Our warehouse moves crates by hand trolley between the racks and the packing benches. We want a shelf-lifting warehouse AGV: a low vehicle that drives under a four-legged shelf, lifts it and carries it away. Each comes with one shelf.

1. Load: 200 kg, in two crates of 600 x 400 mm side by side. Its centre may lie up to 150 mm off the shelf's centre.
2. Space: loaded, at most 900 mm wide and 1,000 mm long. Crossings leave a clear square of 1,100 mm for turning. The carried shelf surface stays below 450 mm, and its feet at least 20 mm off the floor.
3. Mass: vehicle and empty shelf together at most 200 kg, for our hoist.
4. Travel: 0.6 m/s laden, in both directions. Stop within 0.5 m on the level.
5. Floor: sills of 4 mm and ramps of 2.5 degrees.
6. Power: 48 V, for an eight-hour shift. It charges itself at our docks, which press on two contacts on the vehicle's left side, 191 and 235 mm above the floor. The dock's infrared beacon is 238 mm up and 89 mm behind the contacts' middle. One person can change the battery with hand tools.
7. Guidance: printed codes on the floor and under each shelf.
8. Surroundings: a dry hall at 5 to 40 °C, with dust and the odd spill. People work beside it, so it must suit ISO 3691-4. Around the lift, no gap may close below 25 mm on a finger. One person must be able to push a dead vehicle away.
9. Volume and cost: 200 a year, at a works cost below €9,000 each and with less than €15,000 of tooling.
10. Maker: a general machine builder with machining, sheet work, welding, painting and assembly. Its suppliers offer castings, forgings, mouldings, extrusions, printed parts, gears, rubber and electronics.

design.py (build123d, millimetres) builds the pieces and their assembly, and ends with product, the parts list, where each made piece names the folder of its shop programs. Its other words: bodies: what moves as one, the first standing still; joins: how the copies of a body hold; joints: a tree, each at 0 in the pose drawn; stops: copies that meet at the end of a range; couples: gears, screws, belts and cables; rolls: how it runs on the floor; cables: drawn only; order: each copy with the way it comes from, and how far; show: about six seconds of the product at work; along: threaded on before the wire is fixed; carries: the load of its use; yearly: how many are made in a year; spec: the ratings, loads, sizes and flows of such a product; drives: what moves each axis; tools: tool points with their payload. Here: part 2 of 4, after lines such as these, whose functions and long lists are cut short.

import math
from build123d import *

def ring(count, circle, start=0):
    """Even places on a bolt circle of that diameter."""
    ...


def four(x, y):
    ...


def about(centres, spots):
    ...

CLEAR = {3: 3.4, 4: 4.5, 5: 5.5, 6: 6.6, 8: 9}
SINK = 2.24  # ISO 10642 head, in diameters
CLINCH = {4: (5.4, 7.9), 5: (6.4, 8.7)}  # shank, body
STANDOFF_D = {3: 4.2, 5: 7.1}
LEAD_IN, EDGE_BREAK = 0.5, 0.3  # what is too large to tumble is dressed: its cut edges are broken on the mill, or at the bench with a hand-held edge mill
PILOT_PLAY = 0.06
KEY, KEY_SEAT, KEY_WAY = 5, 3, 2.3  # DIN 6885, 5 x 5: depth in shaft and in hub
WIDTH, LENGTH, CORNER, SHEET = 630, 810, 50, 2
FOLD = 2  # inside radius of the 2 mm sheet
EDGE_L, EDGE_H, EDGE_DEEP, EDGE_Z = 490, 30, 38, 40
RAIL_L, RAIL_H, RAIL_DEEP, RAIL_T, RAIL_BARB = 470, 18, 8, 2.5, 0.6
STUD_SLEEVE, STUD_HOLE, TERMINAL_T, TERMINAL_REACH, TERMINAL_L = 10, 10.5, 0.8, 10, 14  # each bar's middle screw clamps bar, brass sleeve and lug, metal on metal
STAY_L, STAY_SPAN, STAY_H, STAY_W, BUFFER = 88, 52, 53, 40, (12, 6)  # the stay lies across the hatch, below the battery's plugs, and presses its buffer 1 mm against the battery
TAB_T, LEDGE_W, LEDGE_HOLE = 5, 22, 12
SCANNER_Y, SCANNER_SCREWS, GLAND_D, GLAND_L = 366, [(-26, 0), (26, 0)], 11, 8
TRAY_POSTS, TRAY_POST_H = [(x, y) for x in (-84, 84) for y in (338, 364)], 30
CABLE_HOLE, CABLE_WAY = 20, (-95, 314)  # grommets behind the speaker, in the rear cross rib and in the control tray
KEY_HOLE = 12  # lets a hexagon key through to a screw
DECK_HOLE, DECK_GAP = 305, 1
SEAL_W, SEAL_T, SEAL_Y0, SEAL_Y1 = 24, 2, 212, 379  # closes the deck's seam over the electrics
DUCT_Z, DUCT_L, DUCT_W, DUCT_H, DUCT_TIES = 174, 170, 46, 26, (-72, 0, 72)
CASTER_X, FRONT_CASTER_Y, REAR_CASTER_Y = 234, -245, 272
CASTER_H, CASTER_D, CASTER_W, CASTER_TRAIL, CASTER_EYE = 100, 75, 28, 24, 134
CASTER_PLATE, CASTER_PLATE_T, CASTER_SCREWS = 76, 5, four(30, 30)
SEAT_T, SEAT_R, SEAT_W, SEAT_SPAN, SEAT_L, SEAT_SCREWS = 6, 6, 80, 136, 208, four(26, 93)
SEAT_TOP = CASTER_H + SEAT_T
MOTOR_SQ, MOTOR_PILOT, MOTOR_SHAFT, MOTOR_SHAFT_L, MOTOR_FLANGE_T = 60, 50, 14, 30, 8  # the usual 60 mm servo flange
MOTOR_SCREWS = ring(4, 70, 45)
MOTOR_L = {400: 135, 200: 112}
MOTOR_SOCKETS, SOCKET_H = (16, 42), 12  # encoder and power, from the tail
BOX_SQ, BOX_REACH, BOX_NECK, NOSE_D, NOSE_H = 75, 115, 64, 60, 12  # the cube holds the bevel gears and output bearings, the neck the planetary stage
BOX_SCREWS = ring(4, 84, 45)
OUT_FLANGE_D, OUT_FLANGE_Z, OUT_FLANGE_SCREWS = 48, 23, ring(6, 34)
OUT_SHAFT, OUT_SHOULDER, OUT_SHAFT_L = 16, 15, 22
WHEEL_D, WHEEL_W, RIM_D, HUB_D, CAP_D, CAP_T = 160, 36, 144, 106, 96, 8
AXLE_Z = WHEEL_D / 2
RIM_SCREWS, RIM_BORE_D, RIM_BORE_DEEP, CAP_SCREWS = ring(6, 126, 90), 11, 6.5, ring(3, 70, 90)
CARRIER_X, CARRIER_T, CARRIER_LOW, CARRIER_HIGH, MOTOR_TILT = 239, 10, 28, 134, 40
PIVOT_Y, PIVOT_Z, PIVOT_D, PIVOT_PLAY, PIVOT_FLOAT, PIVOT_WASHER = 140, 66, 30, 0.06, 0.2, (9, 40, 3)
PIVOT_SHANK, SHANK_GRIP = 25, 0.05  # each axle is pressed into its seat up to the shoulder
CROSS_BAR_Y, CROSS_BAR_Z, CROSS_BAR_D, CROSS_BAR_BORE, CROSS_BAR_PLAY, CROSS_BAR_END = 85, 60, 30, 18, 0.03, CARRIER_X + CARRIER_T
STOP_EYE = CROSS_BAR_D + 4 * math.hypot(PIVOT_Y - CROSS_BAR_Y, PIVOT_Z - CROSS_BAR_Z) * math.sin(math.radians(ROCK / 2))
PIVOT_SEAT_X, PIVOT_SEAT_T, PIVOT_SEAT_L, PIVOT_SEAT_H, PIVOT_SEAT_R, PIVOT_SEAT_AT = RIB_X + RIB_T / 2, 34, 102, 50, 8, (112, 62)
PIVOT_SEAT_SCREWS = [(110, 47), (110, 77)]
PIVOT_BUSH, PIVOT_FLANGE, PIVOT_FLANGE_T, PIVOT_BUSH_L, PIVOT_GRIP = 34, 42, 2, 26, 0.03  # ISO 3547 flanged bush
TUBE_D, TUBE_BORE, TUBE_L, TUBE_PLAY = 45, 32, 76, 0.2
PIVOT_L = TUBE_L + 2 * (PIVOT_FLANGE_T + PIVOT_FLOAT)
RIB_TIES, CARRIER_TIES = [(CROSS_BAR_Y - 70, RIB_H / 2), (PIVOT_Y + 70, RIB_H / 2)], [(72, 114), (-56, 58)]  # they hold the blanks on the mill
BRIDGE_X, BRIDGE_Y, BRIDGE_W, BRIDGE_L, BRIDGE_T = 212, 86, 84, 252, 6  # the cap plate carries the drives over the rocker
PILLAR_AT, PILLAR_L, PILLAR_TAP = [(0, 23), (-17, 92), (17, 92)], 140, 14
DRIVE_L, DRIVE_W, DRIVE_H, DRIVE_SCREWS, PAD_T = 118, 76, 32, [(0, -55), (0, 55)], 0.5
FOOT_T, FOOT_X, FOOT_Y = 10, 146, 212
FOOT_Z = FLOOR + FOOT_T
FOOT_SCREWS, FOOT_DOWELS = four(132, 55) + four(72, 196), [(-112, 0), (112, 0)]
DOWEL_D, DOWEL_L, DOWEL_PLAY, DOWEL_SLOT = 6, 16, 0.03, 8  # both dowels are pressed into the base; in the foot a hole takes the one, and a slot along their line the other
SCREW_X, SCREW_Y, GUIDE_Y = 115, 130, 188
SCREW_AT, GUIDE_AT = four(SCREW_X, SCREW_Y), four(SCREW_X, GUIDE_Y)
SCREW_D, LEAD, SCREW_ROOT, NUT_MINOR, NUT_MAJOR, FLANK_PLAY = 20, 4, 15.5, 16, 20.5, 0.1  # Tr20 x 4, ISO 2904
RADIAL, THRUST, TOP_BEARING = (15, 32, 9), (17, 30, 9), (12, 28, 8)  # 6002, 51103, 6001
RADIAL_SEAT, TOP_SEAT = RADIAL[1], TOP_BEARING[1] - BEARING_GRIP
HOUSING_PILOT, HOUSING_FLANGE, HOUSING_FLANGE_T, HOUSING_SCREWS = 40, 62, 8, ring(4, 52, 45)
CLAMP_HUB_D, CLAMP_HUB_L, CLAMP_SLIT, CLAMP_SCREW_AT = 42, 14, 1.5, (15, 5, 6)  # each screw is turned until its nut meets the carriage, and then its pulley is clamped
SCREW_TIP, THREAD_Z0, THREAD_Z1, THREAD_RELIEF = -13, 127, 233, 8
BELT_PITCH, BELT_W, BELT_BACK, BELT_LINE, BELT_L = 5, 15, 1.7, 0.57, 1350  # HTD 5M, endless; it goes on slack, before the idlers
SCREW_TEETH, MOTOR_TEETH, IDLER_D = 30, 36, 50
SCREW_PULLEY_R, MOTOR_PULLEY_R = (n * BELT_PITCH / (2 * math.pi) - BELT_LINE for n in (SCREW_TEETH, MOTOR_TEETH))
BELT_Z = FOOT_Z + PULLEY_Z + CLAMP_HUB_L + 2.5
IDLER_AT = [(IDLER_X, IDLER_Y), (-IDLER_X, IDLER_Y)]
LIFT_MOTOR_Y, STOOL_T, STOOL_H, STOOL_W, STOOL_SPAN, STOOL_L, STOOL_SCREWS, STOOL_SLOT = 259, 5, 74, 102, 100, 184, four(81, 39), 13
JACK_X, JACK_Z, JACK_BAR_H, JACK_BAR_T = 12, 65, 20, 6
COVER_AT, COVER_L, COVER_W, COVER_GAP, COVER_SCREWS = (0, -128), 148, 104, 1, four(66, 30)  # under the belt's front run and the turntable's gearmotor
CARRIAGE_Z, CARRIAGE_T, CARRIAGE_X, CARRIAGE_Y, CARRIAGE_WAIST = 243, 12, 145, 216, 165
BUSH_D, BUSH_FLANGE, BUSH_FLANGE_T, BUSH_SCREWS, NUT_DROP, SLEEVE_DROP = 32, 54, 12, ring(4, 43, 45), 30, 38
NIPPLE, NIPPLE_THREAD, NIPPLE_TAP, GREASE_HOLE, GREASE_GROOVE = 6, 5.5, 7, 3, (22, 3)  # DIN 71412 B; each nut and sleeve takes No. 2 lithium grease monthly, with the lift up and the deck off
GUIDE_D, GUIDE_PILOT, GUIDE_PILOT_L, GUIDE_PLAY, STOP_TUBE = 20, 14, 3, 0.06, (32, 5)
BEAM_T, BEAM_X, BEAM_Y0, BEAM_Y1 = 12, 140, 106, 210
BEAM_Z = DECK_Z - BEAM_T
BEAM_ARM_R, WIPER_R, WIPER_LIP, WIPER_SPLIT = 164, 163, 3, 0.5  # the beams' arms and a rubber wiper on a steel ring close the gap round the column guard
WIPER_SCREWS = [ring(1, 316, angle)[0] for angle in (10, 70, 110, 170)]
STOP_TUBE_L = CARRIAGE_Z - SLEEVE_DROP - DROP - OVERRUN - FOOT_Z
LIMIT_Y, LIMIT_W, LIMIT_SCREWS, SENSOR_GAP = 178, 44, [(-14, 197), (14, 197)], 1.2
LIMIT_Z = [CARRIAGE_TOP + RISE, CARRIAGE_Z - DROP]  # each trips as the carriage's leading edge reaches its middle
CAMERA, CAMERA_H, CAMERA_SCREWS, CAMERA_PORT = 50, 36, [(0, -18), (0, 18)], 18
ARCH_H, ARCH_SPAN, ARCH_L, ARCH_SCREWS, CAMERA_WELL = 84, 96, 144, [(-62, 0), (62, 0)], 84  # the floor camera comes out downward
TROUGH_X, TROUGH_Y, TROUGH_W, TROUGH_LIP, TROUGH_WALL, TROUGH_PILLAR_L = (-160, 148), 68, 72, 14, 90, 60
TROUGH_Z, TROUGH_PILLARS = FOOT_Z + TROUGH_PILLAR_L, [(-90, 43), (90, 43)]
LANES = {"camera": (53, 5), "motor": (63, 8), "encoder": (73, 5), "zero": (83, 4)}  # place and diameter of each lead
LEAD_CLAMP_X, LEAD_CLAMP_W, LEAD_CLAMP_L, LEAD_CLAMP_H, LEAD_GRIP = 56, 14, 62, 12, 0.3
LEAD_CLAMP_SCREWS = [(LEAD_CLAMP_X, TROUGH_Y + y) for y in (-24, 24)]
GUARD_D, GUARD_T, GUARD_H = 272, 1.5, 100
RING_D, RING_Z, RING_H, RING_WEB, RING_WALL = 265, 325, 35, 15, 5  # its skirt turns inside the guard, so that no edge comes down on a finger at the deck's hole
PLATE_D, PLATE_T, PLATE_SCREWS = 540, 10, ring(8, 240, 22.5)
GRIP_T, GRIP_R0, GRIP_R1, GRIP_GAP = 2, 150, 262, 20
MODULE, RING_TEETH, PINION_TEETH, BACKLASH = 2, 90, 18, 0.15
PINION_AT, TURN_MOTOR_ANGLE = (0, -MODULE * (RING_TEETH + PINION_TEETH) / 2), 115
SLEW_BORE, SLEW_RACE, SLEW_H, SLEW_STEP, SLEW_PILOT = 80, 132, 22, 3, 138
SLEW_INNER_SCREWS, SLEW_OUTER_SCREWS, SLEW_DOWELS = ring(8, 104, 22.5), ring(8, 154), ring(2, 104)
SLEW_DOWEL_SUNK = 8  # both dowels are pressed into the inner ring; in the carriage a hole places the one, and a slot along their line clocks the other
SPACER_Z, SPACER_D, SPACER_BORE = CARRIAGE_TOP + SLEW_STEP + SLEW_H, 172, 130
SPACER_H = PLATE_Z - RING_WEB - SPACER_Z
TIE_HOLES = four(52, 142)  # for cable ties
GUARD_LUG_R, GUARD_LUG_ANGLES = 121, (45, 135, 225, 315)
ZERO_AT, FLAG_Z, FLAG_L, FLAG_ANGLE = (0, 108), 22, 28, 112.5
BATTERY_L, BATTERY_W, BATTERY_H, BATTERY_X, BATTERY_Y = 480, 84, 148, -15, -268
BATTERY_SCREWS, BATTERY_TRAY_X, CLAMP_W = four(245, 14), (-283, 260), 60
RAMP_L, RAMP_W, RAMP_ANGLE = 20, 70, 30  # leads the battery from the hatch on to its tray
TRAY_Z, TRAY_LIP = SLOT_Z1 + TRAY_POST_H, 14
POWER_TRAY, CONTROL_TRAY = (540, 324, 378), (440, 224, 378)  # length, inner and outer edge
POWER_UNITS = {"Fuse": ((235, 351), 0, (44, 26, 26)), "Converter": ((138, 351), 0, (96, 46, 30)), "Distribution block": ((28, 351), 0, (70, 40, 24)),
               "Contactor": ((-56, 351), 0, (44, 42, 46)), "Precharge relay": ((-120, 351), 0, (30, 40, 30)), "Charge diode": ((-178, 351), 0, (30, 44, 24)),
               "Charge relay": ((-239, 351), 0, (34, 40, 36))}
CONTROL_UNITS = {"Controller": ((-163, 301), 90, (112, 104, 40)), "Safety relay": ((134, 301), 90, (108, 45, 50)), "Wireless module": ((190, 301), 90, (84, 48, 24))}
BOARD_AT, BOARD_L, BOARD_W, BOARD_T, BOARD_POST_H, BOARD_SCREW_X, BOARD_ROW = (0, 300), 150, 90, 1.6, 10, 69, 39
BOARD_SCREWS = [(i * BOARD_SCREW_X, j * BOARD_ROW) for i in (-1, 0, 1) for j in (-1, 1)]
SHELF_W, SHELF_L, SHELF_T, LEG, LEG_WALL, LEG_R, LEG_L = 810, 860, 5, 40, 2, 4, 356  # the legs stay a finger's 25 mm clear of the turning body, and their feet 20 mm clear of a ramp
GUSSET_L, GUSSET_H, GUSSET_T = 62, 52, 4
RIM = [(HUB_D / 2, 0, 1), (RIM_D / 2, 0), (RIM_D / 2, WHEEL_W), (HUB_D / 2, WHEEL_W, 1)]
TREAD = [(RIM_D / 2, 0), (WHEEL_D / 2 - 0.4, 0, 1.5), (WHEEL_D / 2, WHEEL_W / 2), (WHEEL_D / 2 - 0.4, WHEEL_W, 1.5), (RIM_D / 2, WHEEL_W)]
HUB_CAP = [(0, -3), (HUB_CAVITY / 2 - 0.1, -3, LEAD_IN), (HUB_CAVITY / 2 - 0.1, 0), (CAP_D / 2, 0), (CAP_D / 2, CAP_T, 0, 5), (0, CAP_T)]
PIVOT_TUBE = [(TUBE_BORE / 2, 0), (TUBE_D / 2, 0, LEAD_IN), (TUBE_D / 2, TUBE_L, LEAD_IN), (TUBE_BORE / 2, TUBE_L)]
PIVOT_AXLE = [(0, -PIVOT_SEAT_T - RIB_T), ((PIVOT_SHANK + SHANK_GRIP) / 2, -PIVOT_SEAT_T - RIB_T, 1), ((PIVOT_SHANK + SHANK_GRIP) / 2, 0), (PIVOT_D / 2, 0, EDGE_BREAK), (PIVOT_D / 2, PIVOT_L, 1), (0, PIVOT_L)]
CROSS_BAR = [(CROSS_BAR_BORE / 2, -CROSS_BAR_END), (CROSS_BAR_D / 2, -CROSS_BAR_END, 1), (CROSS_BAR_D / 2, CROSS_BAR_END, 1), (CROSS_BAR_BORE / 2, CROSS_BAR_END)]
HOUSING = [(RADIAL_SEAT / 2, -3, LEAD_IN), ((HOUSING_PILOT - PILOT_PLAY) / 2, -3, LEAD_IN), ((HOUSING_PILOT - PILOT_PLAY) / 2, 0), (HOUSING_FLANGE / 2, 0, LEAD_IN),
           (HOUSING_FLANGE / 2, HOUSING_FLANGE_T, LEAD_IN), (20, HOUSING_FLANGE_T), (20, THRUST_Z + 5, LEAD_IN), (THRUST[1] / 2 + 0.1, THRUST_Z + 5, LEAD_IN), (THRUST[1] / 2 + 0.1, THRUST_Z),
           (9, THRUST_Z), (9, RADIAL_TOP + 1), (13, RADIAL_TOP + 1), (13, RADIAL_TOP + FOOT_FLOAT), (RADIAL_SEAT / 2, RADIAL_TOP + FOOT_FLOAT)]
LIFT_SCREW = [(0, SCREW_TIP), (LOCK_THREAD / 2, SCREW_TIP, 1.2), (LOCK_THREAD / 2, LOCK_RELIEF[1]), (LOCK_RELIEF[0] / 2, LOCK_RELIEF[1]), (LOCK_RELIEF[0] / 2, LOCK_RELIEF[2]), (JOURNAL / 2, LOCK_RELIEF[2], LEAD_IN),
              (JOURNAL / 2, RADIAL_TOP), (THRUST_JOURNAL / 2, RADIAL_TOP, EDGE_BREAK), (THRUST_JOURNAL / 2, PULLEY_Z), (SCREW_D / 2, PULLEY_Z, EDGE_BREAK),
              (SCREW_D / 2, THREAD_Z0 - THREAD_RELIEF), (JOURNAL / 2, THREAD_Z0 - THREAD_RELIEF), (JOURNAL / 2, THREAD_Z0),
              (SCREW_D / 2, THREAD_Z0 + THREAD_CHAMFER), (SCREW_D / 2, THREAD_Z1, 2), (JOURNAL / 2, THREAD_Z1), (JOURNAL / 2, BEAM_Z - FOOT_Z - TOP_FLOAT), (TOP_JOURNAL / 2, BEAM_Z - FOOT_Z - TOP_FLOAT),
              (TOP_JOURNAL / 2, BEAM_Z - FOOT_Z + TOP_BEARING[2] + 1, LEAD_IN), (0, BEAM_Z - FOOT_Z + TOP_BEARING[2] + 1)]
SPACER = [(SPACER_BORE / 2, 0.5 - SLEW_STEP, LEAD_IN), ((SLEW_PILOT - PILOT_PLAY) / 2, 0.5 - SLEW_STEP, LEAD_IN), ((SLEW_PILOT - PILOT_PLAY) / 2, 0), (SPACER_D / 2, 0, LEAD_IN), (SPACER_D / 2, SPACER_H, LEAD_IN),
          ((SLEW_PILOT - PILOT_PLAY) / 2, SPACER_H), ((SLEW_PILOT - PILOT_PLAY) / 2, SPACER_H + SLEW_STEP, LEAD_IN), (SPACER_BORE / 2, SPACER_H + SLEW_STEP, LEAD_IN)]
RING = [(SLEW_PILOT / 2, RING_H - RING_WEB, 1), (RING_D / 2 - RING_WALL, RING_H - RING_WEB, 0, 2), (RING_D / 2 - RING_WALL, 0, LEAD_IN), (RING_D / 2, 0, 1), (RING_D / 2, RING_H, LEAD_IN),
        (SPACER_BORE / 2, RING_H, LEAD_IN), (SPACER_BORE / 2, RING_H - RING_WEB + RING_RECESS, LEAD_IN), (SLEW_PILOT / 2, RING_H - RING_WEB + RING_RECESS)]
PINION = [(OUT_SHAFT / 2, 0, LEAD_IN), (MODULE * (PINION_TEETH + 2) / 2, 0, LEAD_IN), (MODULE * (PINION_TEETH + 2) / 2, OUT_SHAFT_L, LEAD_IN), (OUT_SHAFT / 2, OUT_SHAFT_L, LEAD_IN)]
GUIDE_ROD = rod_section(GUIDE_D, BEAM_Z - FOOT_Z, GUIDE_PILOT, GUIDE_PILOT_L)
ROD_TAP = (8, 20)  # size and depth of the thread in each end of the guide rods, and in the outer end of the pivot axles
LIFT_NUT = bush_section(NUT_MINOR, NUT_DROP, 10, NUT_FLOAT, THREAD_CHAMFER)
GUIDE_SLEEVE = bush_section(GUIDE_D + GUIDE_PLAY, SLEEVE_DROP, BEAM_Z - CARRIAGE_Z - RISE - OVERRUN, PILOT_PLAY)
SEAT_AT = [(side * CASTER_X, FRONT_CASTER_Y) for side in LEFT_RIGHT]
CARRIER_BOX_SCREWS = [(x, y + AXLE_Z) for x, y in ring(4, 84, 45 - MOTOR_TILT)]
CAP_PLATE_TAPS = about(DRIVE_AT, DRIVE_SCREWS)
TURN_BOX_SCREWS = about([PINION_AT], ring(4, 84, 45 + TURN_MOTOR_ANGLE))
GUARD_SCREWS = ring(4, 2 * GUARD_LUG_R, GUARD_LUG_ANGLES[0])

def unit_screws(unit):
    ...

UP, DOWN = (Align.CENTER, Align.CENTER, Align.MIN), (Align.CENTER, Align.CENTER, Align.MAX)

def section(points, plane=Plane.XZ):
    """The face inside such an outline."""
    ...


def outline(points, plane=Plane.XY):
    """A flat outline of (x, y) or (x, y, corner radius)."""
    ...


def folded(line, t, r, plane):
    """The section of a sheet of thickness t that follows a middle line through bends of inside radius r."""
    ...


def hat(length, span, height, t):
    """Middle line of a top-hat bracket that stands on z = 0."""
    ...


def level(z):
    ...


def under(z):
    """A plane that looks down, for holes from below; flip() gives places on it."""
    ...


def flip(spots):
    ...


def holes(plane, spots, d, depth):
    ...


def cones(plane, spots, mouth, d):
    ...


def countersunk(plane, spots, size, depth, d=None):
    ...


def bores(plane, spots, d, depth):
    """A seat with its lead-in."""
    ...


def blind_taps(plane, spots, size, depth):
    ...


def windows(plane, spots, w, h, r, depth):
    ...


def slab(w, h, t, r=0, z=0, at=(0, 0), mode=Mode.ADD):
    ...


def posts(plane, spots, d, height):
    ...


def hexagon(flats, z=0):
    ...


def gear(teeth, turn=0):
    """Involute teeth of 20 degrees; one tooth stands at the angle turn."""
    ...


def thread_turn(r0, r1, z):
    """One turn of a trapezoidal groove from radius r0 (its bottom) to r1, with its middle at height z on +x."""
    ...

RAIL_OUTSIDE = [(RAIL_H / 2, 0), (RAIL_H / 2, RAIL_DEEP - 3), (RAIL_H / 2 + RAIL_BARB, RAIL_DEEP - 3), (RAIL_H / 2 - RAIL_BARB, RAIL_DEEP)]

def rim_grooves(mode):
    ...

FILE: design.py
def make_rim():
    with BuildPart() as p:
        revolve(section(RIM), Axis.Z)
        rim_grooves(Mode.SUBTRACT)
        holes(level(WHEEL_W), RIM_SCREWS, CLEAR[6], WHEEL_W)
        holes(level(WHEEL_W), RIM_SCREWS, RIM_BORE_D, RIM_BORE_DEEP)
    return p.part


def make_tread():
    with BuildPart() as p:
        revolve(section(TREAD), Axis.Z)
        rim_grooves(Mode.ADD)
    return p.part


def make_hub_cap():
    with BuildPart() as p:
        revolve(section(HUB_CAP), Axis.Z)
        countersunk(level(CAP_T), CAP_SCREWS, 4, CAP_T)
    return p.part


def make_carrier(dressed=True):
    face, pad = level(CARRIER_T), REAR_CASTER_Y - SEAT_W / 2
    neck, tail = REAR_CASTER_Y - CASTER_EYE / 2 - 5, REAR_CASTER_Y + SEAT_W / 2 - 8
    belly = [(-74, 46, 8), (-50, 44, 15), (-30, CARRIER_LOW, 15), (100, CARRIER_LOW, 10), (112, 36, 8), (PIVOT_Y + 30, 36, 20)]
    back = [(tail, SEAT_TOP + 12, 4), (pad - 20, CARRIER_HIGH, 40), (-50, CARRIER_HIGH, 35), (-74, 66, 20)]
    with BuildPart() as p:
        extrude(outline(belly + [(neck, CASTER_H, 16), (pad, CASTER_H), (pad, SEAT_TOP), (tail, SEAT_TOP)] + back), CARRIER_T, dir=(0, 0, 1))  # the step places the caster pad
        if dressed:
            chamfer(p.edges().filter_by(Plane.XY), EDGE_BREAK)
        bores(face, [(0, AXLE_Z)], NOSE_D, CARRIER_T)
        cones(under(0), [(0, -AXLE_Z)], NOSE_D + 2 * LEAD_IN, NOSE_D)  # one plate serves both sides
        holes(face, [(PIVOT_Y, PIVOT_Z)], TUBE_D + TUBE_PLAY, CARRIER_T)
        holes(face, [(CROSS_BAR_Y, CROSS_BAR_Z)], STOP_EYE, CARRIER_T)
        holes(face, CARRIER_BOX_SCREWS, CLEAR[6], CARRIER_T)
        holes(face, CARRIER_TIES, CLEAR[8], CARRIER_T)
    return p.part


def make_pivot_tube():
    with BuildPart() as p:
        revolve(section(PIVOT_TUBE), Axis.Z)
        for end in (under(0), level(TUBE_L)):
            bores(end, [(0, 0)], PIVOT_BUSH, PIVOT_BUSH_L)
    return p.part


def make_caster_pad():
    with BuildPart() as p:
        slab(SEAT_W, SEAT_W, SEAT_T, 6)
        holes(level(SEAT_T), CASTER_SCREWS, 6, SEAT_T)
    return p.part


def make_pivot_axle():
    with BuildPart() as p:
        revolve(section(PIVOT_AXLE), Axis.Z)
        blind_taps(level(PIVOT_L), [(0, 0)], *ROD_TAP)
    return p.part


def make_cross_bar():
    with BuildPart() as p:
        revolve(section(CROSS_BAR), Axis.Z)
    return p.part


PIVOT_SEAT_BORES = {(CROSS_BAR_Y, CROSS_BAR_Z): CROSS_BAR_D + CROSS_BAR_PLAY, (PIVOT_Y, PIVOT_Z): PIVOT_SHANK}
BAR_SET_SCREW = Plane((CROSS_BAR_Y, PIVOT_SEAT_AT[1] + PIVOT_SEAT_H / 2, PIVOT_SEAT_T / 2), (1, 0, 0), (0, 1, 0))
BAR_SET_WALL = BAR_SET_SCREW.origin.Y - CROSS_BAR_Z - CROSS_BAR_D / 2


def make_pivot_seat():
    with BuildPart() as p:
        slab(PIVOT_SEAT_L, PIVOT_SEAT_H, PIVOT_SEAT_T, PIVOT_SEAT_R, at=PIVOT_SEAT_AT)
        for spot, d in PIVOT_SEAT_BORES.items():
            bores(level(PIVOT_SEAT_T), [spot], d, PIVOT_SEAT_T)
            cones(under(0), flip([spot]), d + 2 * LEAD_IN, d)  # one block serves both sides
        holes(level(PIVOT_SEAT_T), PIVOT_SEAT_SCREWS, CLEAR[6], PIVOT_SEAT_T)
        holes(BAR_SET_SCREW, [(0, 0)], 6, BAR_SET_WALL + 1)
    return p.part


def make_cap_plate():
    top = level(BRIDGE_T)
    with BuildPart() as p:
        slab(BRIDGE_W, BRIDGE_L, BRIDGE_T, 8)
        holes(top, CAP_PLATE_TAPS, 4, BRIDGE_T)
        countersunk(top, PILLAR_AT, 6, BRIDGE_T)
    return p.part


def make_cable_duct():
    x = (DUCT_W - SHEET) / 2
    with BuildPart() as p:
        extrude(folded([(-x, DUCT_H), (-x, SHEET / 2), (x, SHEET / 2), (x, DUCT_H)], SHEET, FOLD, Plane.XZ), DUCT_L / 2, both=True)
        windows(level(SHEET), [(x, y) for x in (-12, 12) for y in DUCT_TIES], 3, 6, 1, SHEET)  # for cable ties
    return p.part


def make_thermal_pad():
    with BuildPart() as p:
        slab(DRIVE_W, DRIVE_L, PAD_T, 2)
        windows(level(PAD_T), [(x, math.copysign(DRIVE_L / 2, y)) for x, y in DRIVE_SCREWS], 5, 13, 2, PAD_T)
    return p.part


# ================================================================ lift
def make_lift_foot():
    top, x, y = level(FOOT_T), STOOL_L / 2 + 2, LIFT_MOTOR_Y + STOOL_W / 2 + 4
    half = [(FOOT_X, -FOOT_Y, 12), (FOOT_X, FOOT_Y, 12), (x, FOOT_Y, 8), (x, y, 8)]
    with BuildPart() as p:
        extrude(outline(half + [(-x, y, r) for x, y, r in half[::-1]]), FOOT_T, dir=(0, 0, 1))
        windows(top, [(0, 0)], ARCH_SPAN + 10, CAMERA_WELL, 10, FOOT_T)
        windows(top, [COVER_AT], COVER_L - 34, COVER_W - 14, 15, FOOT_T)
        holes(top, about([COVER_AT], COVER_SCREWS), 4, FOOT_T)
        windows(top, [(0, 105)], 130, 60, 15, FOOT_T)
        windows(top, [(0, LIFT_MOTOR_Y)], 80, 70, 15, FOOT_T)
        bores(top, SCREW_AT, HOUSING_PILOT, FOOT_T)
        bores(top, GUIDE_AT, GUIDE_PILOT, GUIDE_PILOT_L + 0.5)
        countersunk(under(0), flip(GUIDE_AT), 8, FOOT_T)
        holes(top, FOOT_DOWELS[:1], DOWEL_D + DOWEL_PLAY, FOOT_T)
        with BuildSketch():
            with Locations(FOOT_DOWELS[1]):
                SlotOverall(DOWEL_SLOT, DOWEL_D + DOWEL_PLAY)
        extrude(amount=FOOT_T, mode=Mode.SUBTRACT)
        holes(top, about(SCREW_AT, HOUSING_SCREWS) + ARCH_SCREWS, 5, FOOT_T)
        holes(top, about([(0, LIFT_MOTOR_Y)], STOOL_SCREWS) + FOOT_SCREWS + TROUGH_PILLARS, 6, FOOT_T)
        holes(top, IDLER_AT, 10, FOOT_T)
    return p.part


def make_service_cover():
    with BuildPart() as p:
        slab(COVER_L, COVER_W, SHEET, 12)
        holes(level(SHEET), COVER_SCREWS, CLEAR[4], SHEET)
    return p.part


def make_bearing_block():
    with BuildPart() as p:
        revolve(section(HOUSING), Axis.Z)
        holes(level(HOUSING_FLANGE_T), HOUSING_SCREWS, CLEAR[5], HOUSING_FLANGE_T)
    return p.part


SCREW_GROOVE_Z = CARRIAGE_Z - FOOT_Z + LEAD / 2  # a groove's middle on +x; the nut's lies half a lead from it


def make_lift_screw():
    first = SCREW_GROOVE_Z - LEAD * math.ceil((SCREW_GROOVE_Z - THREAD_Z0 + LEAD / 2) / LEAD)
    turn = thread_turn(SCREW_ROOT / 2, SCREW_D / 2 + 0.5, first)
    with BuildPart() as p:
        revolve(section(LIFT_SCREW), Axis.Z)
        for k in range(math.ceil((THREAD_Z1 + LEAD / 2 - first) / LEAD)):
            add(Pos(0, 0, k * LEAD) * turn, mode=Mode.SUBTRACT)
    return p.part


NIPPLE_FACE = Plane((BUSH_FLANGE / 2, 0, -BUSH_FLANGE_T / 2), (0, 0, 1), (1, 0, 0))


def grease_way():
    blind_taps(NIPPLE_FACE, [(0, 0)], NIPPLE, NIPPLE_TAP)
    holes(NIPPLE_FACE, [(0, 0)], GREASE_HOLE, BUSH_FLANGE / 2)


def make_lift_nut():
    first = -LEAD * math.ceil(NUT_DROP / LEAD + 0.5)
    turn = thread_turn(NUT_MAJOR / 2, NUT_MINOR / 2 - 0.5, first)
    with BuildPart() as p:
        revolve(section(LIFT_NUT), Axis.Z)
        for k in range(math.ceil((LIFT_NUT[-1][1] + LEAD / 2 - first) / LEAD)):
            add(Pos(0, 0, k * LEAD) * turn, mode=Mode.SUBTRACT)
        holes(level(0), BUSH_SCREWS, 5, BUSH_FLANGE_T)
        grease_way()
    return p.part


def make_guide_sleeve():
    with BuildPart() as p:
        revolve(section(GUIDE_SLEEVE), Axis.Z)
        holes(level((GREASE_GROOVE[1] - BUSH_FLANGE_T) / 2), [(0, 0)], *GREASE_GROOVE)
        holes(level(0), BUSH_SCREWS, 5, BUSH_FLANGE_T)
        grease_way()
    return p.part


def make_guide_rod():
    with BuildPart() as p:
        revolve(section(GUIDE_ROD), Axis.Z)
        for end in (under(GUIDE_ROD[0][1]), level(GUIDE_ROD[-1][1])):
            blind_taps(end, [(0, 0)], *ROD_TAP)
    return p.part


TUBE_SET_SCREW = Plane((STOP_TUBE[0] / 2, 0, STOP_TUBE_L - 25), (0, 1, 0), (1, 0, 0))


def make_stop_tube():
    with BuildPart() as p:
        Cylinder(STOP_TUBE[0] / 2, STOP_TUBE_L, align=UP)
        Hole(STOP_TUBE[0] / 2 - STOP_TUBE[1])
        holes(TUBE_SET_SCREW, [(0, 0)], 5, STOP_TUBE[1] + 1)
    return p.part


def make_motor_stool():
    with BuildPart() as p:
        extrude(folded(hat(STOOL_L, STOOL_SPAN, STOOL_H, STOOL_T), STOOL_T, SEAT_R, Plane.XZ), STOOL_W / 2, both=True)
        holes(level(STOOL_H), [(0, 0)], NOSE_D + 0.5, STOOL_T)
        holes(level(STOOL_H), BOX_SCREWS, CLEAR[6], STOOL_T)
        with BuildSketch():  # the slots tension the belt
            with Locations(*STOOL_SCREWS):
                SlotOverall(STOOL_SLOT, CLEAR[6], rotation=90)
        extrude(amount=STOOL_T, mode=Mode.SUBTRACT)
    return p.part


def make_jack_bar():
    with BuildPart() as p:
        slab(STOOL_SPAN, JACK_BAR_H, JACK_BAR_T)
        holes(level(JACK_BAR_T), [(JACK_X, 0)], 6, JACK_BAR_T)
    return p.part


def half_ring(r0, r1, t, z=0):
    with BuildSketch(level(z)) as half:
        Circle(r1)
        Circle(r0, mode=Mode.SUBTRACT)
        with Locations((0, WIPER_SPLIT / 2)):
            Rectangle(2 * r1, r1, align=(Align.CENTER, Align.MIN), mode=Mode.INTERSECT)
    return Solid.extrude(half.face(), (0, 0, t))


def make_top_beam():
    top = level(BEAM_T)
    with BuildPart() as p:
        slab(2 * BEAM_X, BEAM_Y1 - BEAM_Y0, BEAM_T, 12, at=(0, (BEAM_Y0 + BEAM_Y1) / 2))
        holes(top, [(0, 0)], DECK_HOLE, BEAM_T)
        add(half_ring(DECK_HOLE / 2, BEAM_ARM_R, BEAM_T))
        holes(top, SCREW_AT[:2], TOP_BEARING[1] - 4, BEAM_T)
        bores(under(0), flip(SCREW_AT[:2]), TOP_SEAT, TOP_BEARING[2])
        bores(under(0), flip(GUIDE_AT[:2]), GUIDE_PILOT, GUIDE_PILOT_L + 0.5)
        countersunk(top, GUIDE_AT[:2], 8, BEAM_T)
        holes(top, LIMIT_SCREWS + WIPER_SCREWS, 4, BEAM_T)
    return p.part


def make_wiper_ring():
    with BuildPart() as p:
        add(half_ring(GUARD_D / 2 + WIPER_LIP, WIPER_R, SHEET))
        holes(level(SHEET), WIPER_SCREWS, CLEAR[4], SHEET)
    return p.part


def make_column_wiper():
    with BuildPart() as p:
        add(half_ring(GUARD_D / 2, DECK_HOLE / 2 - 1, SEAL_T))
    return p.part


def make_cable_trough():
    (x0, x1), y, z = TROUGH_X, (TROUGH_W - SHEET) / 2, SHEET / 2
    lips = [(TROUGH_Y - y, TROUGH_LIP), (TROUGH_Y - y, z), (TROUGH_Y + y, z), (TROUGH_Y + y, TROUGH_LIP)]
    with BuildPart() as p:
        extrude(folded(lips, SHEET, FOLD, Plane.YZ.offset(x0 + 10)), x1 - x0 - 10, dir=(1, 0, 0))
        extrude(folded([(x0 + 10, z), (x0 + z, z), (x0 + z, TROUGH_WALL)], SHEET, FOLD, Plane.XZ.offset(-TROUGH_Y)), y - 5, both=True)
        windows(Plane.YZ.offset(x0 + SHEET), [(TROUGH_Y + 20 * k, TROUGH_WALL - h) for k in (-1, 0, 1) for h in (12, 45)], 3, 6, 1, SHEET)  # for cable ties
        holes(level(SHEET), TROUGH_PILLARS, CLEAR[6], SHEET)
        holes(level(SHEET), LEAD_CLAMP_SCREWS, CLINCH[4][0], SHEET)
    return p.part

def make_lead_clamp():
    with BuildPart() as p:
        slab(LEAD_CLAMP_W, LEAD_CLAMP_L, LEAD_CLAMP_H, 3, at=(LEAD_CLAMP_X, TROUGH_Y))
        for y, d in LANES.values():
            groove = [(y - d / 2, 0), (y + d / 2, 0), (y + d / 2, d - LEAD_GRIP, d / 2), (y - d / 2, d - LEAD_GRIP, d / 2)]
            extrude(outline(groove, Plane.YZ.offset(LEAD_CLAMP_X)), LEAD_CLAMP_W, both=True, mode=Mode.SUBTRACT)
        holes(level(LEAD_CLAMP_H), LEAD_CLAMP_SCREWS, CLEAR[4], LEAD_CLAMP_H)
    return p.part


def make_limit_bracket():
    web = LIMIT_Y + SHEET / 2
    with BuildPart() as p:
        line = [(BEAM_Y1 - 3, -SHEET / 2), (web, -SHEET / 2), (web, LIMIT_Z[1] - BEAM_Z - 12)]
        extrude(folded(line, SHEET, FOLD, Plane.YZ), LIMIT_W / 2, both=True)
        holes(level(0), LIMIT_SCREWS, CLEAR[4], SHEET)
        holes(Plane.XZ.offset(-LIMIT_Y), [(0, z - BEAM_Z) for z in LIMIT_Z], 8.4, SHEET)
    return p.part


def make_camera_bracket():
    with BuildPart() as p:
        extrude(folded(hat(ARCH_L, ARCH_SPAN, ARCH_H, SHEET), SHEET, FOLD, Plane.XZ), CAMERA / 2 + 2, both=True)
        holes(level(SHEET), ARCH_SCREWS, CLEAR[5], SHEET)
        holes(level(ARCH_H), CAMERA_SCREWS, CLEAR[4], SHEET)
        holes(level(ARCH_H), [(0, 0)], CAMERA_PORT, SHEET)
    return p.part


def make_carriage():
    top = level(CARRIAGE_T)
    quarter = [(CARRIAGE_X - 7, 85, 20), (CARRIAGE_X, 100, 20), (CARRIAGE_X, CARRIAGE_Y, 18), (85, CARRIAGE_Y, 18), (70, CARRIAGE_WAIST, 15)]
    half = [(x, -y, r) for x, y, r in quarter[::-1]] + quarter
    with BuildPart() as p:
        extrude(outline(half + [(-x, -y, r) for x, y, r in half]), CARRIAGE_T, dir=(0, 0, 1))
        bores(under(0), flip(SCREW_AT + GUIDE_AT), BUSH_D, CARRIAGE_T)
        bores(under(0), flip([PINION_AT]), NOSE_D, CARRIAGE_T)
        holes(top, about(SCREW_AT + GUIDE_AT, BUSH_SCREWS), CLEAR[5], CARRIAGE_T)
        countersunk(top, TURN_BOX_SCREWS, 6, CARRIAGE_T)
        holes(top, SLEW_INNER_SCREWS, 8, CARRIAGE_T)
        holes(top, [ZERO_AT] + TIE_HOLES, CLEAR[8], CARRIAGE_T)
        holes(top, SLEW_DOWELS[:1], DOWEL_D + DOWEL_PLAY, CARRIAGE_T)
        with BuildSketch():
            with Locations(SLEW_DOWELS[1]):
                SlotOverall(DOWEL_SLOT, DOWEL_D + DOWEL_PLAY)
        extrude(amount=CARRIAGE_T, mode=Mode.SUBTRACT)
        holes(top, GUARD_SCREWS, 5, CARRIAGE_T)
        holes(top, LEAD_CLAMP_SCREWS, 4, CARRIAGE_T)
        holes(top, CAMERA_SCREWS, CLEAR[4], CARRIAGE_T)
        holes(top, [(0, 0)], CAMERA_PORT, CARRIAGE_T)
    return p.part


# ================================================================ turntable
def make_pinion():
    with BuildPart() as p:
        revolve(section(PINION), Axis.Z)
        extrude(gear(PINION_TEETH), OUT_SHAFT_L, dir=(0, 0, 1), mode=Mode.INTERSECT)
        slab(OUT_SHAFT / 2 + KEY_WAY, KEY, OUT_SHAFT_L, at=((OUT_SHAFT / 2 + KEY_WAY) / 2, 0), mode=Mode.SUBTRACT)
    return p.part


FLAG_FACE = Plane((*ring(1, SPACER_D, FLAG_ANGLE)[0], FLAG_Z), (0, 0, 1), (*ring(1, 2, FLAG_ANGLE)[0], 0))


def make_turntable_spacer():
    with BuildPart() as p:
        revolve(section(SPACER), Axis.Z)
        holes(level(SPACER_H), SLEW_OUTER_SCREWS, CLEAR[8], SPACER_H)
        blind_taps(FLAG_FACE, [(0, 0)], 6, 12)
    return p.part


def make_turntable_ring():
    with BuildPart() as p:
        revolve(section(RING), Axis.Z)
        countersunk(level(RING_H), SLEW_OUTER_SCREWS, 8, RING_WEB)
        holes(level(RING_H), PLATE_SCREWS, 8, RING_WEB)
    return p.part


def make_column_guard():
    with BuildPart() as p:
        Cylinder(GUARD_D / 2, GUARD_H, align=UP)
        Hole(GUARD_D / 2 - GUARD_T)
    return p.part


def make_guard_lug():
    with BuildPart() as p:
        slab(40, 26, TAB_T, 3, at=(GUARD_LUG_R + 11, 0))
        Cylinder(GUARD_D / 2 - GUARD_T, TAB_T, align=UP, mode=Mode.INTERSECT)
        holes(level(TAB_T), [(GUARD_LUG_R, 0)], CLEAR[5], TAB_T)
    return p.part


def make_lift_plate():
    with BuildPart() as p:
        Cylinder(PLATE_D / 2, PLATE_T, align=UP)
        Hole(SLEW_PILOT / 2)  # the camera looks through
        countersunk(level(PLATE_T), PLATE_SCREWS, 8, PLATE_T)
    return p.part


def make_grip_pad():
    with BuildPart() as p:
        with BuildSketch():
            Circle(GRIP_R1)
            Circle(GRIP_R0, mode=Mode.SUBTRACT)
            with Locations((GRIP_GAP / 2, GRIP_GAP / 2)):
                Rectangle(GRIP_R1, GRIP_R1, align=Align.MIN, mode=Mode.INTERSECT)
        extrude(amount=GRIP_T)
        fillet(p.edges().filter_by(Axis.Z), 6)
    return p.part


# ================================================================ trays
def make_battery_tray():
    (x0, x1), y, z = BATTERY_TRAY_X, BATTERY_W / 2 + 1 + SHEET / 2, SHEET / 2
    run, drop = ring(1, 2 * RAMP_L, RAMP_ANGLE)[0]
    with BuildPart() as p:
        extrude(folded([(-y, 22), (-y, z), (y, z), (y, 22)], SHEET, FOLD, Plane.YZ.offset(x0)), x1 - x0, dir=(1, 0, 0))
        extrude(folded([(x0, z), (x0 - 4, z), (x0 - 4 - run, z - drop)], SHEET, FOLD, Plane.XZ), RAMP_W / 2, both=True)
        holes(level(SHEET), BATTERY_SCREWS, CLEAR[5], SHEET)
        holes(level(SHEET), [(x, y - BATTERY_Y) for x, y in about(SEAT_AT, CASTER_SCREWS) if x < x1 and y < FRONT_CASTER_Y], 8, SHEET)  # clear of the casters' screws
    return p.part


def make_battery_clamp():
    x, z = BATTERY_X + BATTERY_L / 2 + SHEET / 2, BATTERY_H + 1 + SHEET / 2  # the battery slides under the hook, up to the web
    with BuildPart() as p:
        line = [(BATTERY_TRAY_X[1] - 3, SHEET / 2), (x, SHEET / 2), (x, z), (x - 20, z)]
        extrude(folded(line, SHEET, FOLD, Plane.XZ), CLAMP_W / 2, both=True)
        holes(level(SHEET), [s for s in BATTERY_SCREWS if s[0] > 0], CLEAR[5], SHEET)
    return p.part


def tray_screws(units):
    return [s for unit in units.values() for s in unit_screws(unit)]


def tray(size, units, board_posts=()):
    length, y0, y1 = size
    line = [(y0 + SHEET / 2, TRAY_LIP), (y0 + SHEET / 2, SHEET / 2), (y1 - SHEET / 2, SHEET / 2), (y1 - SHEET / 2, TRAY_LIP)]
    with BuildPart() as p:
        extrude(folded(line, SHEET, FOLD, Plane.YZ), length / 2, both=True)
        holes(level(SHEET), TRAY_POSTS, CLEAR[5], SHEET)
        holes(level(SHEET), tray_screws(units), CLINCH[4][0], SHEET)
        if board_posts:
            holes(level(SHEET), board_posts, STANDOFF_D[3], SHEET)
            holes(level(SHEET), [CABLE_WAY], CABLE_HOLE, SHEET)
            holes(level(SHEET), about([(0, LIFT_MOTOR_Y)], STOOL_SCREWS[:2]), KEY_HOLE, SHEET)  # over the stool's rear screws; its front ones lie clear of the tray
    return p.part


def make_power_tray():
    return tray(POWER_TRAY, POWER_UNITS)


def make_control_tray():
    return tray(CONTROL_TRAY, CONTROL_UNITS, about([BOARD_AT], BOARD_SCREWS))


def make_io_board():
    with BuildPart() as p:
        slab(BOARD_L, BOARD_W, BOARD_T)
        holes(level(BOARD_T), BOARD_SCREWS, 3.2, BOARD_T)
    return p.part


# ================================================================ shelf
def make_shelf_top(dressed=True):
    with BuildPart() as p:
        slab(SHELF_W, SHELF_L, SHELF_T, LEG_R)
        if dressed:
            chamfer(p.edges().filter_by(Plane.XY), EDGE_BREAK)
    return p.part


def make_shelf_leg():
    with BuildPart() as p:
        slab(LEG, LEG, LEG_L, LEG_R)
        slab(LEG - 2 * LEG_WALL, LEG - 2 * LEG_WALL, LEG_L, LEG_R - LEG_WALL, mode=Mode.SUBTRACT)
        chamfer(p.edges().group_by(Axis.Z)[0], EDGE_BREAK)
    return p.part


def make_shelf_gusset():
    with BuildPart() as p:
        extrude(section([(0, 0, 6), (GUSSET_L, 0), (GUSSET_L, -5), (6, -GUSSET_H), (0, -GUSSET_H)], level(-GUSSET_T / 2)), GUSSET_T, dir=(0, 0, 1))
    return p.part


# ================================================================ standard parts
def make_screw(standard, d, length):
    tip = [(0, -length), (d / 2, -length, min(0.6, 0.12 * d))]
    if standard == "ISO4762":
        head, key = {3: (5.5, 2.5), 4: (7, 3), 5: (8.5, 4), 6: (10, 5), 8: (13, 6)}[d]
        profile, top, deep = tip + [(d / 2, 0), (head / 2, 0), (head / 2, d, 0.09 * d), (0, d)], d, 0.55 * d
    elif standard == "ISO10642":
        key, top, deep = {4: 2.5, 5: 3, 6: 4, 8: 5}[d], 0, 0.44 * d
        profile = tip + [(d / 2, -0.62 * d), (SINK * d / 2, 0), (0, 0)]
    else:
        key, top, deep = {2.9: 2, 3: 2, 4: 2.5, 5: 3, 6: 4, 8: 5}[d], 2.4 if standard == "TAPPING" else 0.55 * d, 0.33 * d
        r = d * (0.95 if d < 6 else 0.875)
        profile = tip + [(d / 2, 0), (r, 0), (r, 0.15 * top), (r - 0.09 * d, 0.42 * top), (r - 0.29 * d, 0.78 * top), (0.42 * d, top), (0, top)]
    with BuildPart() as p:
        revolve(section(profile), Axis.Z)
        extrude(hexagon(key, top), deep, dir=(0, 0, -1), mode=Mode.SUBTRACT)
    return p.part


def make_set_screw(d=5, length=6):
    with BuildPart() as p:
        revolve(section([(0, -length), (d / 2, -length, 0.6), (d / 2, 0), (0, 0)]), Axis.Z)
        extrude(hexagon(d / 2), 2.3, dir=(0, 0, -1), mode=Mode.SUBTRACT)
    return p.part


def make_nut(d, flats, height, collar=0):
    with BuildPart() as p:
        extrude(hexagon(flats), height, dir=(0, 0, 1))
        revolve(section([(d / 2, 0), (flats / 2, 0), (flats, 0.38 * flats), (flats, height - 0.38 * flats), (flats / 2, height), (d / 2, height)] if height > 0.76 * flats else
                        [(d / 2, 0), (flats / 2, 0), (0.58 * flats, 0.06 * flats), (0.58 * flats, height - 0.06 * flats), (flats / 2, height), (d / 2, height)]), Axis.Z, mode=Mode.INTERSECT)
        if collar:
            revolve(section([(d / 2, height), (0.47 * flats, height), (0.4 * flats, height + collar), (d / 2, height + collar)]), Axis.Z)
    return p.part


def make_sleeve(bore, outside, height, z=0):
    """Washers, inserts, standoffs and idler rollers."""
    with BuildPart() as p:
        revolve(section([(bore / 2, z), (outside / 2, z), (outside / 2, z + height), (bore / 2, z + height)]), Axis.Z)
    return p.part


def make_clinch_nut(d):
    shank, body = CLINCH[d]
    with BuildPart() as p:
        revolve(section([(d / 2, -0.9), (shank / 2, -0.9), (shank / 2, 0), (body / 2, 0), (body / 2, 2), (d / 2, 2)]), Axis.Z)
    return p.part


def make_bearing_ring(size, outer):
    bore, outside, width = size
    race, edge = bore / 2 + 0.16 * (outside - bore) + (0.02 if outer else 0), (outside if outer else bore) / 2
    with BuildPart() as p:
        revolve(section([(edge, 0), (race, 0), (race, width / 2 - 1.2), (race - 0.8, width / 2), (race, width / 2 + 1.2), (race, width), (edge, width)]), Axis.Z)
    return p.part


def make_grommet(hole, t=SHEET, blind=False):
    r = hole / 2
    with BuildPart() as p:
        revolve(section([(r - 2, -t - 1.5, 0, 0.8), (r + 1, -t - 1.5, 0.5), (r + 1, -t), (r, -t), (r, 0), (r + 3, 0), (r + 3, 1.5, 0, 1), (r - 2, 1.5, 0, 0.8)]), Axis.Z)
        if blind:
            posts(level(0), [(0, 0)], hole, 1.5)
    return p.part


def make_cable_lug():
    with BuildPart() as p:
        slab(TERMINAL_REACH + 10, 10, TERMINAL_T, 4, at=(TERMINAL_REACH / 2, 0))
        posts(level(0), [(TERMINAL_REACH, 0)], 6.4, TERMINAL_L)
        holes(level(TERMINAL_T), [(0, 0)], 5.3, TERMINAL_T)
    return p.part


def make_dowel(length=DOWEL_L):
    with BuildPart() as p:
        revolve(section([(0, 0), (DOWEL_D / 2, 0, 0.6), (DOWEL_D / 2, length, 0.6), (0, length)]), Axis.Z)
    return p.part


def make_pivot_bush():
    bore, outside = (PIVOT_D + PIVOT_PLAY) / 2, (PIVOT_BUSH + PIVOT_GRIP) / 2
    with BuildPart() as p:
        revolve(section([(bore, PIVOT_FLANGE_T, LEAD_IN), (PIVOT_FLANGE / 2, PIVOT_FLANGE_T), (PIVOT_FLANGE / 2, 0), (outside, 0),
                         (outside, PIVOT_FLANGE_T - PIVOT_BUSH_L, LEAD_IN), (bore, PIVOT_FLANGE_T - PIVOT_BUSH_L, LEAD_IN)]), Axis.Z)
    return p.part


def make_grease_nipple():
    head = Plane((0, 0, 7), (0, 1, 0), (1, 0, 1))
    with BuildPart() as p:
        extrude(Rot(0, 0, 90) * hexagon(9), 11, dir=(0, 0, 1))
        posts(under(0), [(0, 0)], NIPPLE, NIPPLE_THREAD)
        profile = [(0, 0), (2.4, 0), (2.4, 9), (3.25, 10.5), (3.25, 12), (2, 14), (0, 14)]
        add(head * Solid.revolve(section(profile), 360, Axis.Z))
    return p.part


def make_buffer():
    with BuildPart() as p:
        Cone(BUFFER[0] / 2 - 1, BUFFER[0] / 2, BUFFER[1], align=DOWN)
    return p.part


def make_hex_pillar(length, stud, tap=0):
    with BuildPart() as p:
        extrude(hexagon(10), length, dir=(0, 0, 1))
        posts(under(0), [(0, 0)], 6, stud)
        if tap:
            holes(level(length), [(0, 0)], 6, tap)
    return p.part


# ================================================================ bought units
RUN = 0.03  # play a side between the parts of one unit


def make_motor_case(watts):
    length = MOTOR_L[watts]
    with BuildPart() as p:
        extrude(section([(x, y, 4) for x, y in four(MOTOR_SQ / 2, MOTOR_SQ / 2)], level(0)), length, dir=(0, 0, -1))
        windows(level(-MOTOR_FLANGE_T), four(30, 30), 21, 21, 5, length)  # room for the key at each corner
        with Locations((0, 0, 30 - length), (0, 0, 62 - length)):  # encoder and brake covers
            Box(2 * MOTOR_SQ, 2 * MOTOR_SQ, 1, mode=Mode.SUBTRACT)
            Box(MOTOR_SQ - 2, 38, 1)
            Box(38, MOTOR_SQ - 2, 1)
        posts(level(0), [(0, 0)], MOTOR_PILOT - PILOT_PLAY, 3)
        holes(level(0), MOTOR_SCREWS, CLEAR[5], MOTOR_FLANGE_T)
        with Locations(*[(MOTOR_SQ / 2 + SOCKET_H / 2, 0, s - length) for s in MOTOR_SOCKETS]):
            Box(SOCKET_H, 22, 16)
        holes(level(3), [(0, 0)], MOTOR_SHAFT + 2 * RUN, length - 8)
        holes(level(-14 + RUN), [(0, 0)], 31, length - 76 + 2 * RUN)
    return p.part


def make_motor_rotor(watts):
    length = MOTOR_L[watts]
    with BuildPart() as p:
        revolve(section([(0, 12 - length), (MOTOR_SHAFT / 2, 12 - length), (MOTOR_SHAFT / 2, 62 - length), (15, 62 - length), (15, -14), (MOTOR_SHAFT / 2, -14),
                         (MOTOR_SHAFT / 2, MOTOR_SHAFT_L, LEAD_IN), (0, MOTOR_SHAFT_L)]), Axis.Z)
        slab(KEY, KEY, 20, 0, 8, (MOTOR_SHAFT / 2 + KEY / 2 - KEY_SEAT, 0))
    return p.part


GEAR_R, INPUT_PLAY = 28, 0.2
INPUT_L = BOX_REACH - GEAR_R - INPUT_PLAY
MOTOR_FACE = Plane((BOX_REACH, 0, -BOX_SQ / 2), (0, -1, 0), (-1, 0, 0))
HUB_SET_SCREW = Plane((-13, 0, 21), (0, 1, 0), (-1, 0, 0))  # in the input hub, in the motor's frame


def make_reducer_case():
    with BuildPart() as p:
        extrude(section([(x, y, 6) for x, y in four(BOX_SQ / 2, BOX_SQ / 2)], level(0)), BOX_SQ, dir=(0, 0, -1))
        revolve(section([(0, 0), ((NOSE_D - PILOT_PLAY) / 2, 0), ((NOSE_D - PILOT_PLAY) / 2, NOSE_H, LEAD_IN), (0, NOSE_H)]), Axis.Z)
        posts(MOTOR_FACE.offset(14), [(0, 0)], BOX_NECK, BOX_REACH - BOX_SQ / 2 - 14)
        extrude(section([(x, y, 4) for x, y in four(MOTOR_SQ / 2, MOTOR_SQ / 2)], MOTOR_FACE), 14, dir=MOTOR_FACE.z_dir)
        holes(level(0), BOX_SCREWS, 6, 16)
        holes(level(NOSE_H), [(0, 0)], 40 + 2 * RUN, NOSE_H + 24)
        holes(level(-24 + RUN), [(0, 0)], 2 * GEAR_R + 1, 20 + 2 * RUN)
        inward = Plane(MOTOR_FACE.origin, MOTOR_FACE.x_dir, -MOTOR_FACE.z_dir)
        holes(inward, MOTOR_SCREWS, 5, 12)
        holes(inward, [(0, 0)], MOTOR_PILOT, 3.5)
        holes(inward, [(0, 0)], 28, 34 + RUN)
        holes(inward, [(0, 0)], 12 + 2 * RUN, INPUT_L + 2)
        holes(Plane(MOTOR_FACE.location * HUB_SET_SCREW.offset(20).location), [(0, 0)], 8, 21)
    return p.part


def make_reducer_input():
    with BuildPart() as p:
        revolve(section([(0, MOTOR_SHAFT_L + 1), (MOTOR_SHAFT / 2, MOTOR_SHAFT_L + 1), (MOTOR_SHAFT / 2, 4, LEAD_IN), (13, 4), (13, 34), (6, 34), (6, INPUT_L), (0, INPUT_L)]), Axis.Z)
        slab(MOTOR_SHAFT / 2 + KEY_WAY, KEY, MOTOR_SHAFT_L - 3, 0, 4, ((MOTOR_SHAFT / 2 + KEY_WAY) / 2, 0), Mode.SUBTRACT)
        holes(HUB_SET_SCREW, [(0, 0)], 5, 8)
    return p.part


OUTPUT_GEAR = [(0, -44), (GEAR_R, -44), (GEAR_R, -24), (20, -24), (20, NOSE_H + RUN)]
OUT_SHAFT_END = OUT_SHOULDER + OUT_SHAFT_L - 0.5


def make_flange_output():
    r = (OUT_FLANGE_D - PILOT_PLAY) / 2
    with BuildPart() as p:
        revolve(section(OUTPUT_GEAR + [(r, NOSE_H + RUN), (r, OUT_FLANGE_Z, 1), (0, OUT_FLANGE_Z)]), Axis.Z)
        holes(level(OUT_FLANGE_Z), OUT_FLANGE_SCREWS, 6, 10.8)
    return p.part


def make_shaft_output():
    with BuildPart() as p:
        revolve(section(OUTPUT_GEAR + [(11, NOSE_H + RUN), (11, OUT_SHOULDER), (OUT_SHAFT / 2, OUT_SHOULDER), (OUT_SHAFT / 2, OUT_SHAFT_END, LEAD_IN), (0, OUT_SHAFT_END)]), Axis.Z)
        slab(KEY, KEY, 16, 0, OUT_SHOULDER + 3, (OUT_SHAFT / 2 + KEY / 2 - KEY_SEAT, 0))
        holes(level(OUT_SHAFT_END), [(0, 0)], 5, 13)
    return p.part


def pulley_teeth(teeth, z):
    r = teeth * BELT_PITCH / (2 * math.pi) - BELT_LINE
    posts(level(z + 1.5), [(0, 0)], 2 * r, BELT_W + 2)
    holes(level(z + BELT_W + 3.5), ring(teeth, 2 * r - 1.2, 180 / teeth), 3.2, BELT_W + 2)
    for flange in (z, z + BELT_W + 3.5):
        posts(level(flange), [(0, 0)], 2 * round(r + 2.7), 1.5)


def make_motor_pulley():
    with BuildPart() as p:
        pulley_teeth(MOTOR_TEETH, 0)
        posts(level(0), [(0, 0)], 34, OUT_SHAFT_L)
        bores(level(OUT_SHAFT_L), [(0, 0)], OUT_SHAFT, OUT_SHAFT_L)
        slab(OUT_SHAFT / 2 + KEY_WAY, KEY, OUT_SHAFT_L, at=((OUT_SHAFT / 2 + KEY_WAY) / 2, 0), mode=Mode.SUBTRACT)
    return p.part


CLAMP_SCREW = Plane(CLAMP_SCREW_AT, (1, 0, 0), (0, 1, 0))
CLAMP_THREAD = CLAMP_SCREW.offset(-CLAMP_SCREW_AT[1] - CLAMP_SLIT / 2)


def make_screw_pulley():
    length, r = CLAMP_HUB_L + BELT_W + 5, CLAMP_HUB_D / 2
    with BuildPart() as p:
        posts(level(0), [(0, 0)], CLAMP_HUB_D, CLAMP_HUB_L)
        slab(r, CLAMP_SLIT, CLAMP_HUB_L, at=(r / 2, 0), mode=Mode.SUBTRACT)
        slab(r, 2 * r, CLAMP_SLIT, 0, CLAMP_HUB_L - CLAMP_SLIT, (r / 2, 0), Mode.SUBTRACT)
        holes(CLAMP_SCREW.offset(r), [(0, 0)], 9, r)
        holes(CLAMP_SCREW, [(0, 0)], CLEAR[5], CLAMP_SCREW_AT[1])
        holes(CLAMP_THREAD, [(0, 0)], 5, r)
        pulley_teeth(SCREW_TEETH, CLAMP_HUB_L)
        bores(level(length), [(0, 0)], SCREW_D, length)
    return p.part


def make_belt():
    def side(grow):
        """The belt's inner face (grow 0) or its back."""
        r, m = SCREW_PULLEY_R + grow, MOTOR_PULLEY_R + grow
        half = [(SCREW_X + r, -SCREW_Y - r, r), (SCREW_X + r, SCREW_Y + r, r), (m, SCREW_Y + r, IDLER_D / 2 + BELT_BACK - grow), (m, LIFT_MOTOR_Y + m, m)]
        return outline(half + [(-x, y, r) for x, y, r in half[::-1]])

    with BuildPart() as p:  # teeth left off
        extrude(side(BELT_BACK), BELT_W, dir=(0, 0, 1))
        extrude(side(0), BELT_W, dir=(0, 0, 1), mode=Mode.SUBTRACT)
    return p.part


IDLER_Z = BELT_Z - FOOT_Z - 2.5


def make_idler_stud():
    with BuildPart() as p:
        extrude(hexagon(19), IDLER_Z - RUN, dir=(0, 0, 1))
        posts(level(-FOOT_T), [(0, 0)], 10, FOOT_T + IDLER_Z + BELT_W + 7)
        posts(level(IDLER_Z + BELT_W + 5 + RUN), [(0, 0)], 16, 4)
        extrude(hexagon(6, IDLER_Z + BELT_W + 9 + RUN), 3, dir=(0, 0, -1), mode=Mode.SUBTRACT)
    return p.part


def make_idler_roller():
    return make_sleeve(10 + 2 * RUN, IDLER_D, BELT_W + 5, IDLER_Z)


def make_slewing_inner():
    with BuildPart() as p:
        r = SLEW_RACE / 2
        revolve(section([(SLEW_BORE / 2, 0, 1), (r, 0), (r, 8), (r + 4, 12), (r, 16), (r, SLEW_H - 0.5), (SLEW_BORE / 2, SLEW_H - 0.5, 1)]), Axis.Z)
        holes(level(SLEW_H), SLEW_INNER_SCREWS, CLEAR[8], SLEW_H)
        holes(level(SLEW_H), SLEW_INNER_SCREWS, 14, 9)
        holes(under(0), SLEW_DOWELS, DOWEL_D, SLEW_DOWEL_SUNK + 1)
    return p.part


def make_slewing_outer():
    top, r = SLEW_STEP + SLEW_H, SLEW_RACE / 2 + RUN
    with BuildPart() as p:
        extrude(Pos(0, 0, SLEW_STEP) * gear(RING_TEETH, 270 + 180 / RING_TEETH), SLEW_H, dir=(0, 0, 1))
        revolve(section([(0, 0), (r, 0), (r, 8), (r + 4, 12), (r, 16), (r, top - SLEW_STEP), (SLEW_PILOT / 2, top - SLEW_STEP), (SLEW_PILOT / 2, top), (0, top)]), Axis.Z, mode=Mode.SUBTRACT)
        holes(level(top), SLEW_OUTER_SCREWS, 8, SLEW_H)
    return p.part


SWIVEL_Z = CASTER_H - 16


def make_caster_plate():
    with BuildPart() as p:
        slab(CASTER_PLATE, CASTER_PLATE, CASTER_PLATE_T, 8, CASTER_H - CASTER_PLATE_T)
        revolve(section([(0, CASTER_H - 2), (10, CASTER_H - 2), (10, SWIVEL_Z + 4), (20, SWIVEL_Z + 4), (20, SWIVEL_Z), (0, SWIVEL_Z)]), Axis.Z)
        holes(level(CASTER_H), CASTER_SCREWS, CLEAR[6], CASTER_PLATE_T)
    return p.part


def make_caster_fork():
    top, x = CASTER_H - CASTER_PLATE_T - RUN, CASTER_W / 2 + 1
    with BuildPart() as p:
        revolve(section([(0, SWIVEL_Z - 3), (29, SWIVEL_Z - 3, 1), (29, top, 1), (10 + RUN, top), (10 + RUN, SWIVEL_Z + 4 + RUN), (20 + RUN, SWIVEL_Z + 4 + RUN), (20 + RUN, SWIVEL_Z - RUN), (0, SWIVEL_Z - RUN)]), Axis.Z)
        leg = [(-20, SWIVEL_Z - 2), (CASTER_TRAIL - 7, CASTER_D / 2 - 10, 6), (CASTER_TRAIL + 12, CASTER_D / 2 - 10, 8), (20, SWIVEL_Z - 2)]
        for offset in (x, -x - 4):
            extrude(outline(leg, Plane.YZ.offset(offset)), 4, dir=(1, 0, 0))
        posts(Plane.YZ.offset(-x - 6), [(CASTER_TRAIL, CASTER_D / 2)], 8, 2 * x + 12)
    return p.part


def make_caster_wheel():
    x = CASTER_W / 2
    with BuildPart() as p:
        half = [(4 + RUN, x + 1 - RUN), (8, x + 1 - RUN), (8, x), (CASTER_D / 2, x, 0, 3)]
        revolve(section(half + [(r, -z, *c) for r, z, *c in half[::-1]]), Axis.Z)
    return p.part


def make_safety_edge():
    with BuildPart() as p:
        y = EDGE_H / 2
        extrude(outline([(-y, 0), (y, 0), (y, 12, 10), (y - 8, EDGE_DEEP, 11), (-y, EDGE_DEEP, 11)], Plane.YZ), EDGE_L / 2, both=True)
        plan = outline([(-EDGE_L / 2, 0), (EDGE_L / 2, 0), (EDGE_L / 2, EDGE_DEEP + 1, 20), (-EDGE_L / 2, EDGE_DEEP + 1, 20)], Plane.XZ)
        extrude(plan, EDGE_H, both=True, mode=Mode.INTERSECT)
        extrude(outline(RAIL_OUTSIDE + [(-y, z) for y, z in RAIL_OUTSIDE[::-1]], Plane.YZ), RAIL_L / 2 + 0.3, both=True, mode=Mode.SUBTRACT)
    return p.part


def make_scanner():
    with BuildPart() as p:
        slab(76, 62, 27, 9)
        revolve(section([(0, 27), (31, 27), (31, 31), (28, 62, 0, 3), (0, 62)]), Axis.Z)
        posts(under(0), [(0, 0)], GLAND_D, GLAND_L)
        holes(under(0), SCANNER_SCREWS, 4, 9)
    return p.part


def make_scanner_lamp():
    with BuildPart() as p:
        revolve(section([(0, 0), (2.5, 0), (2.5, 1.5, 0, 1.2), (0, 1.5)]), Axis.Z)
    return p.part
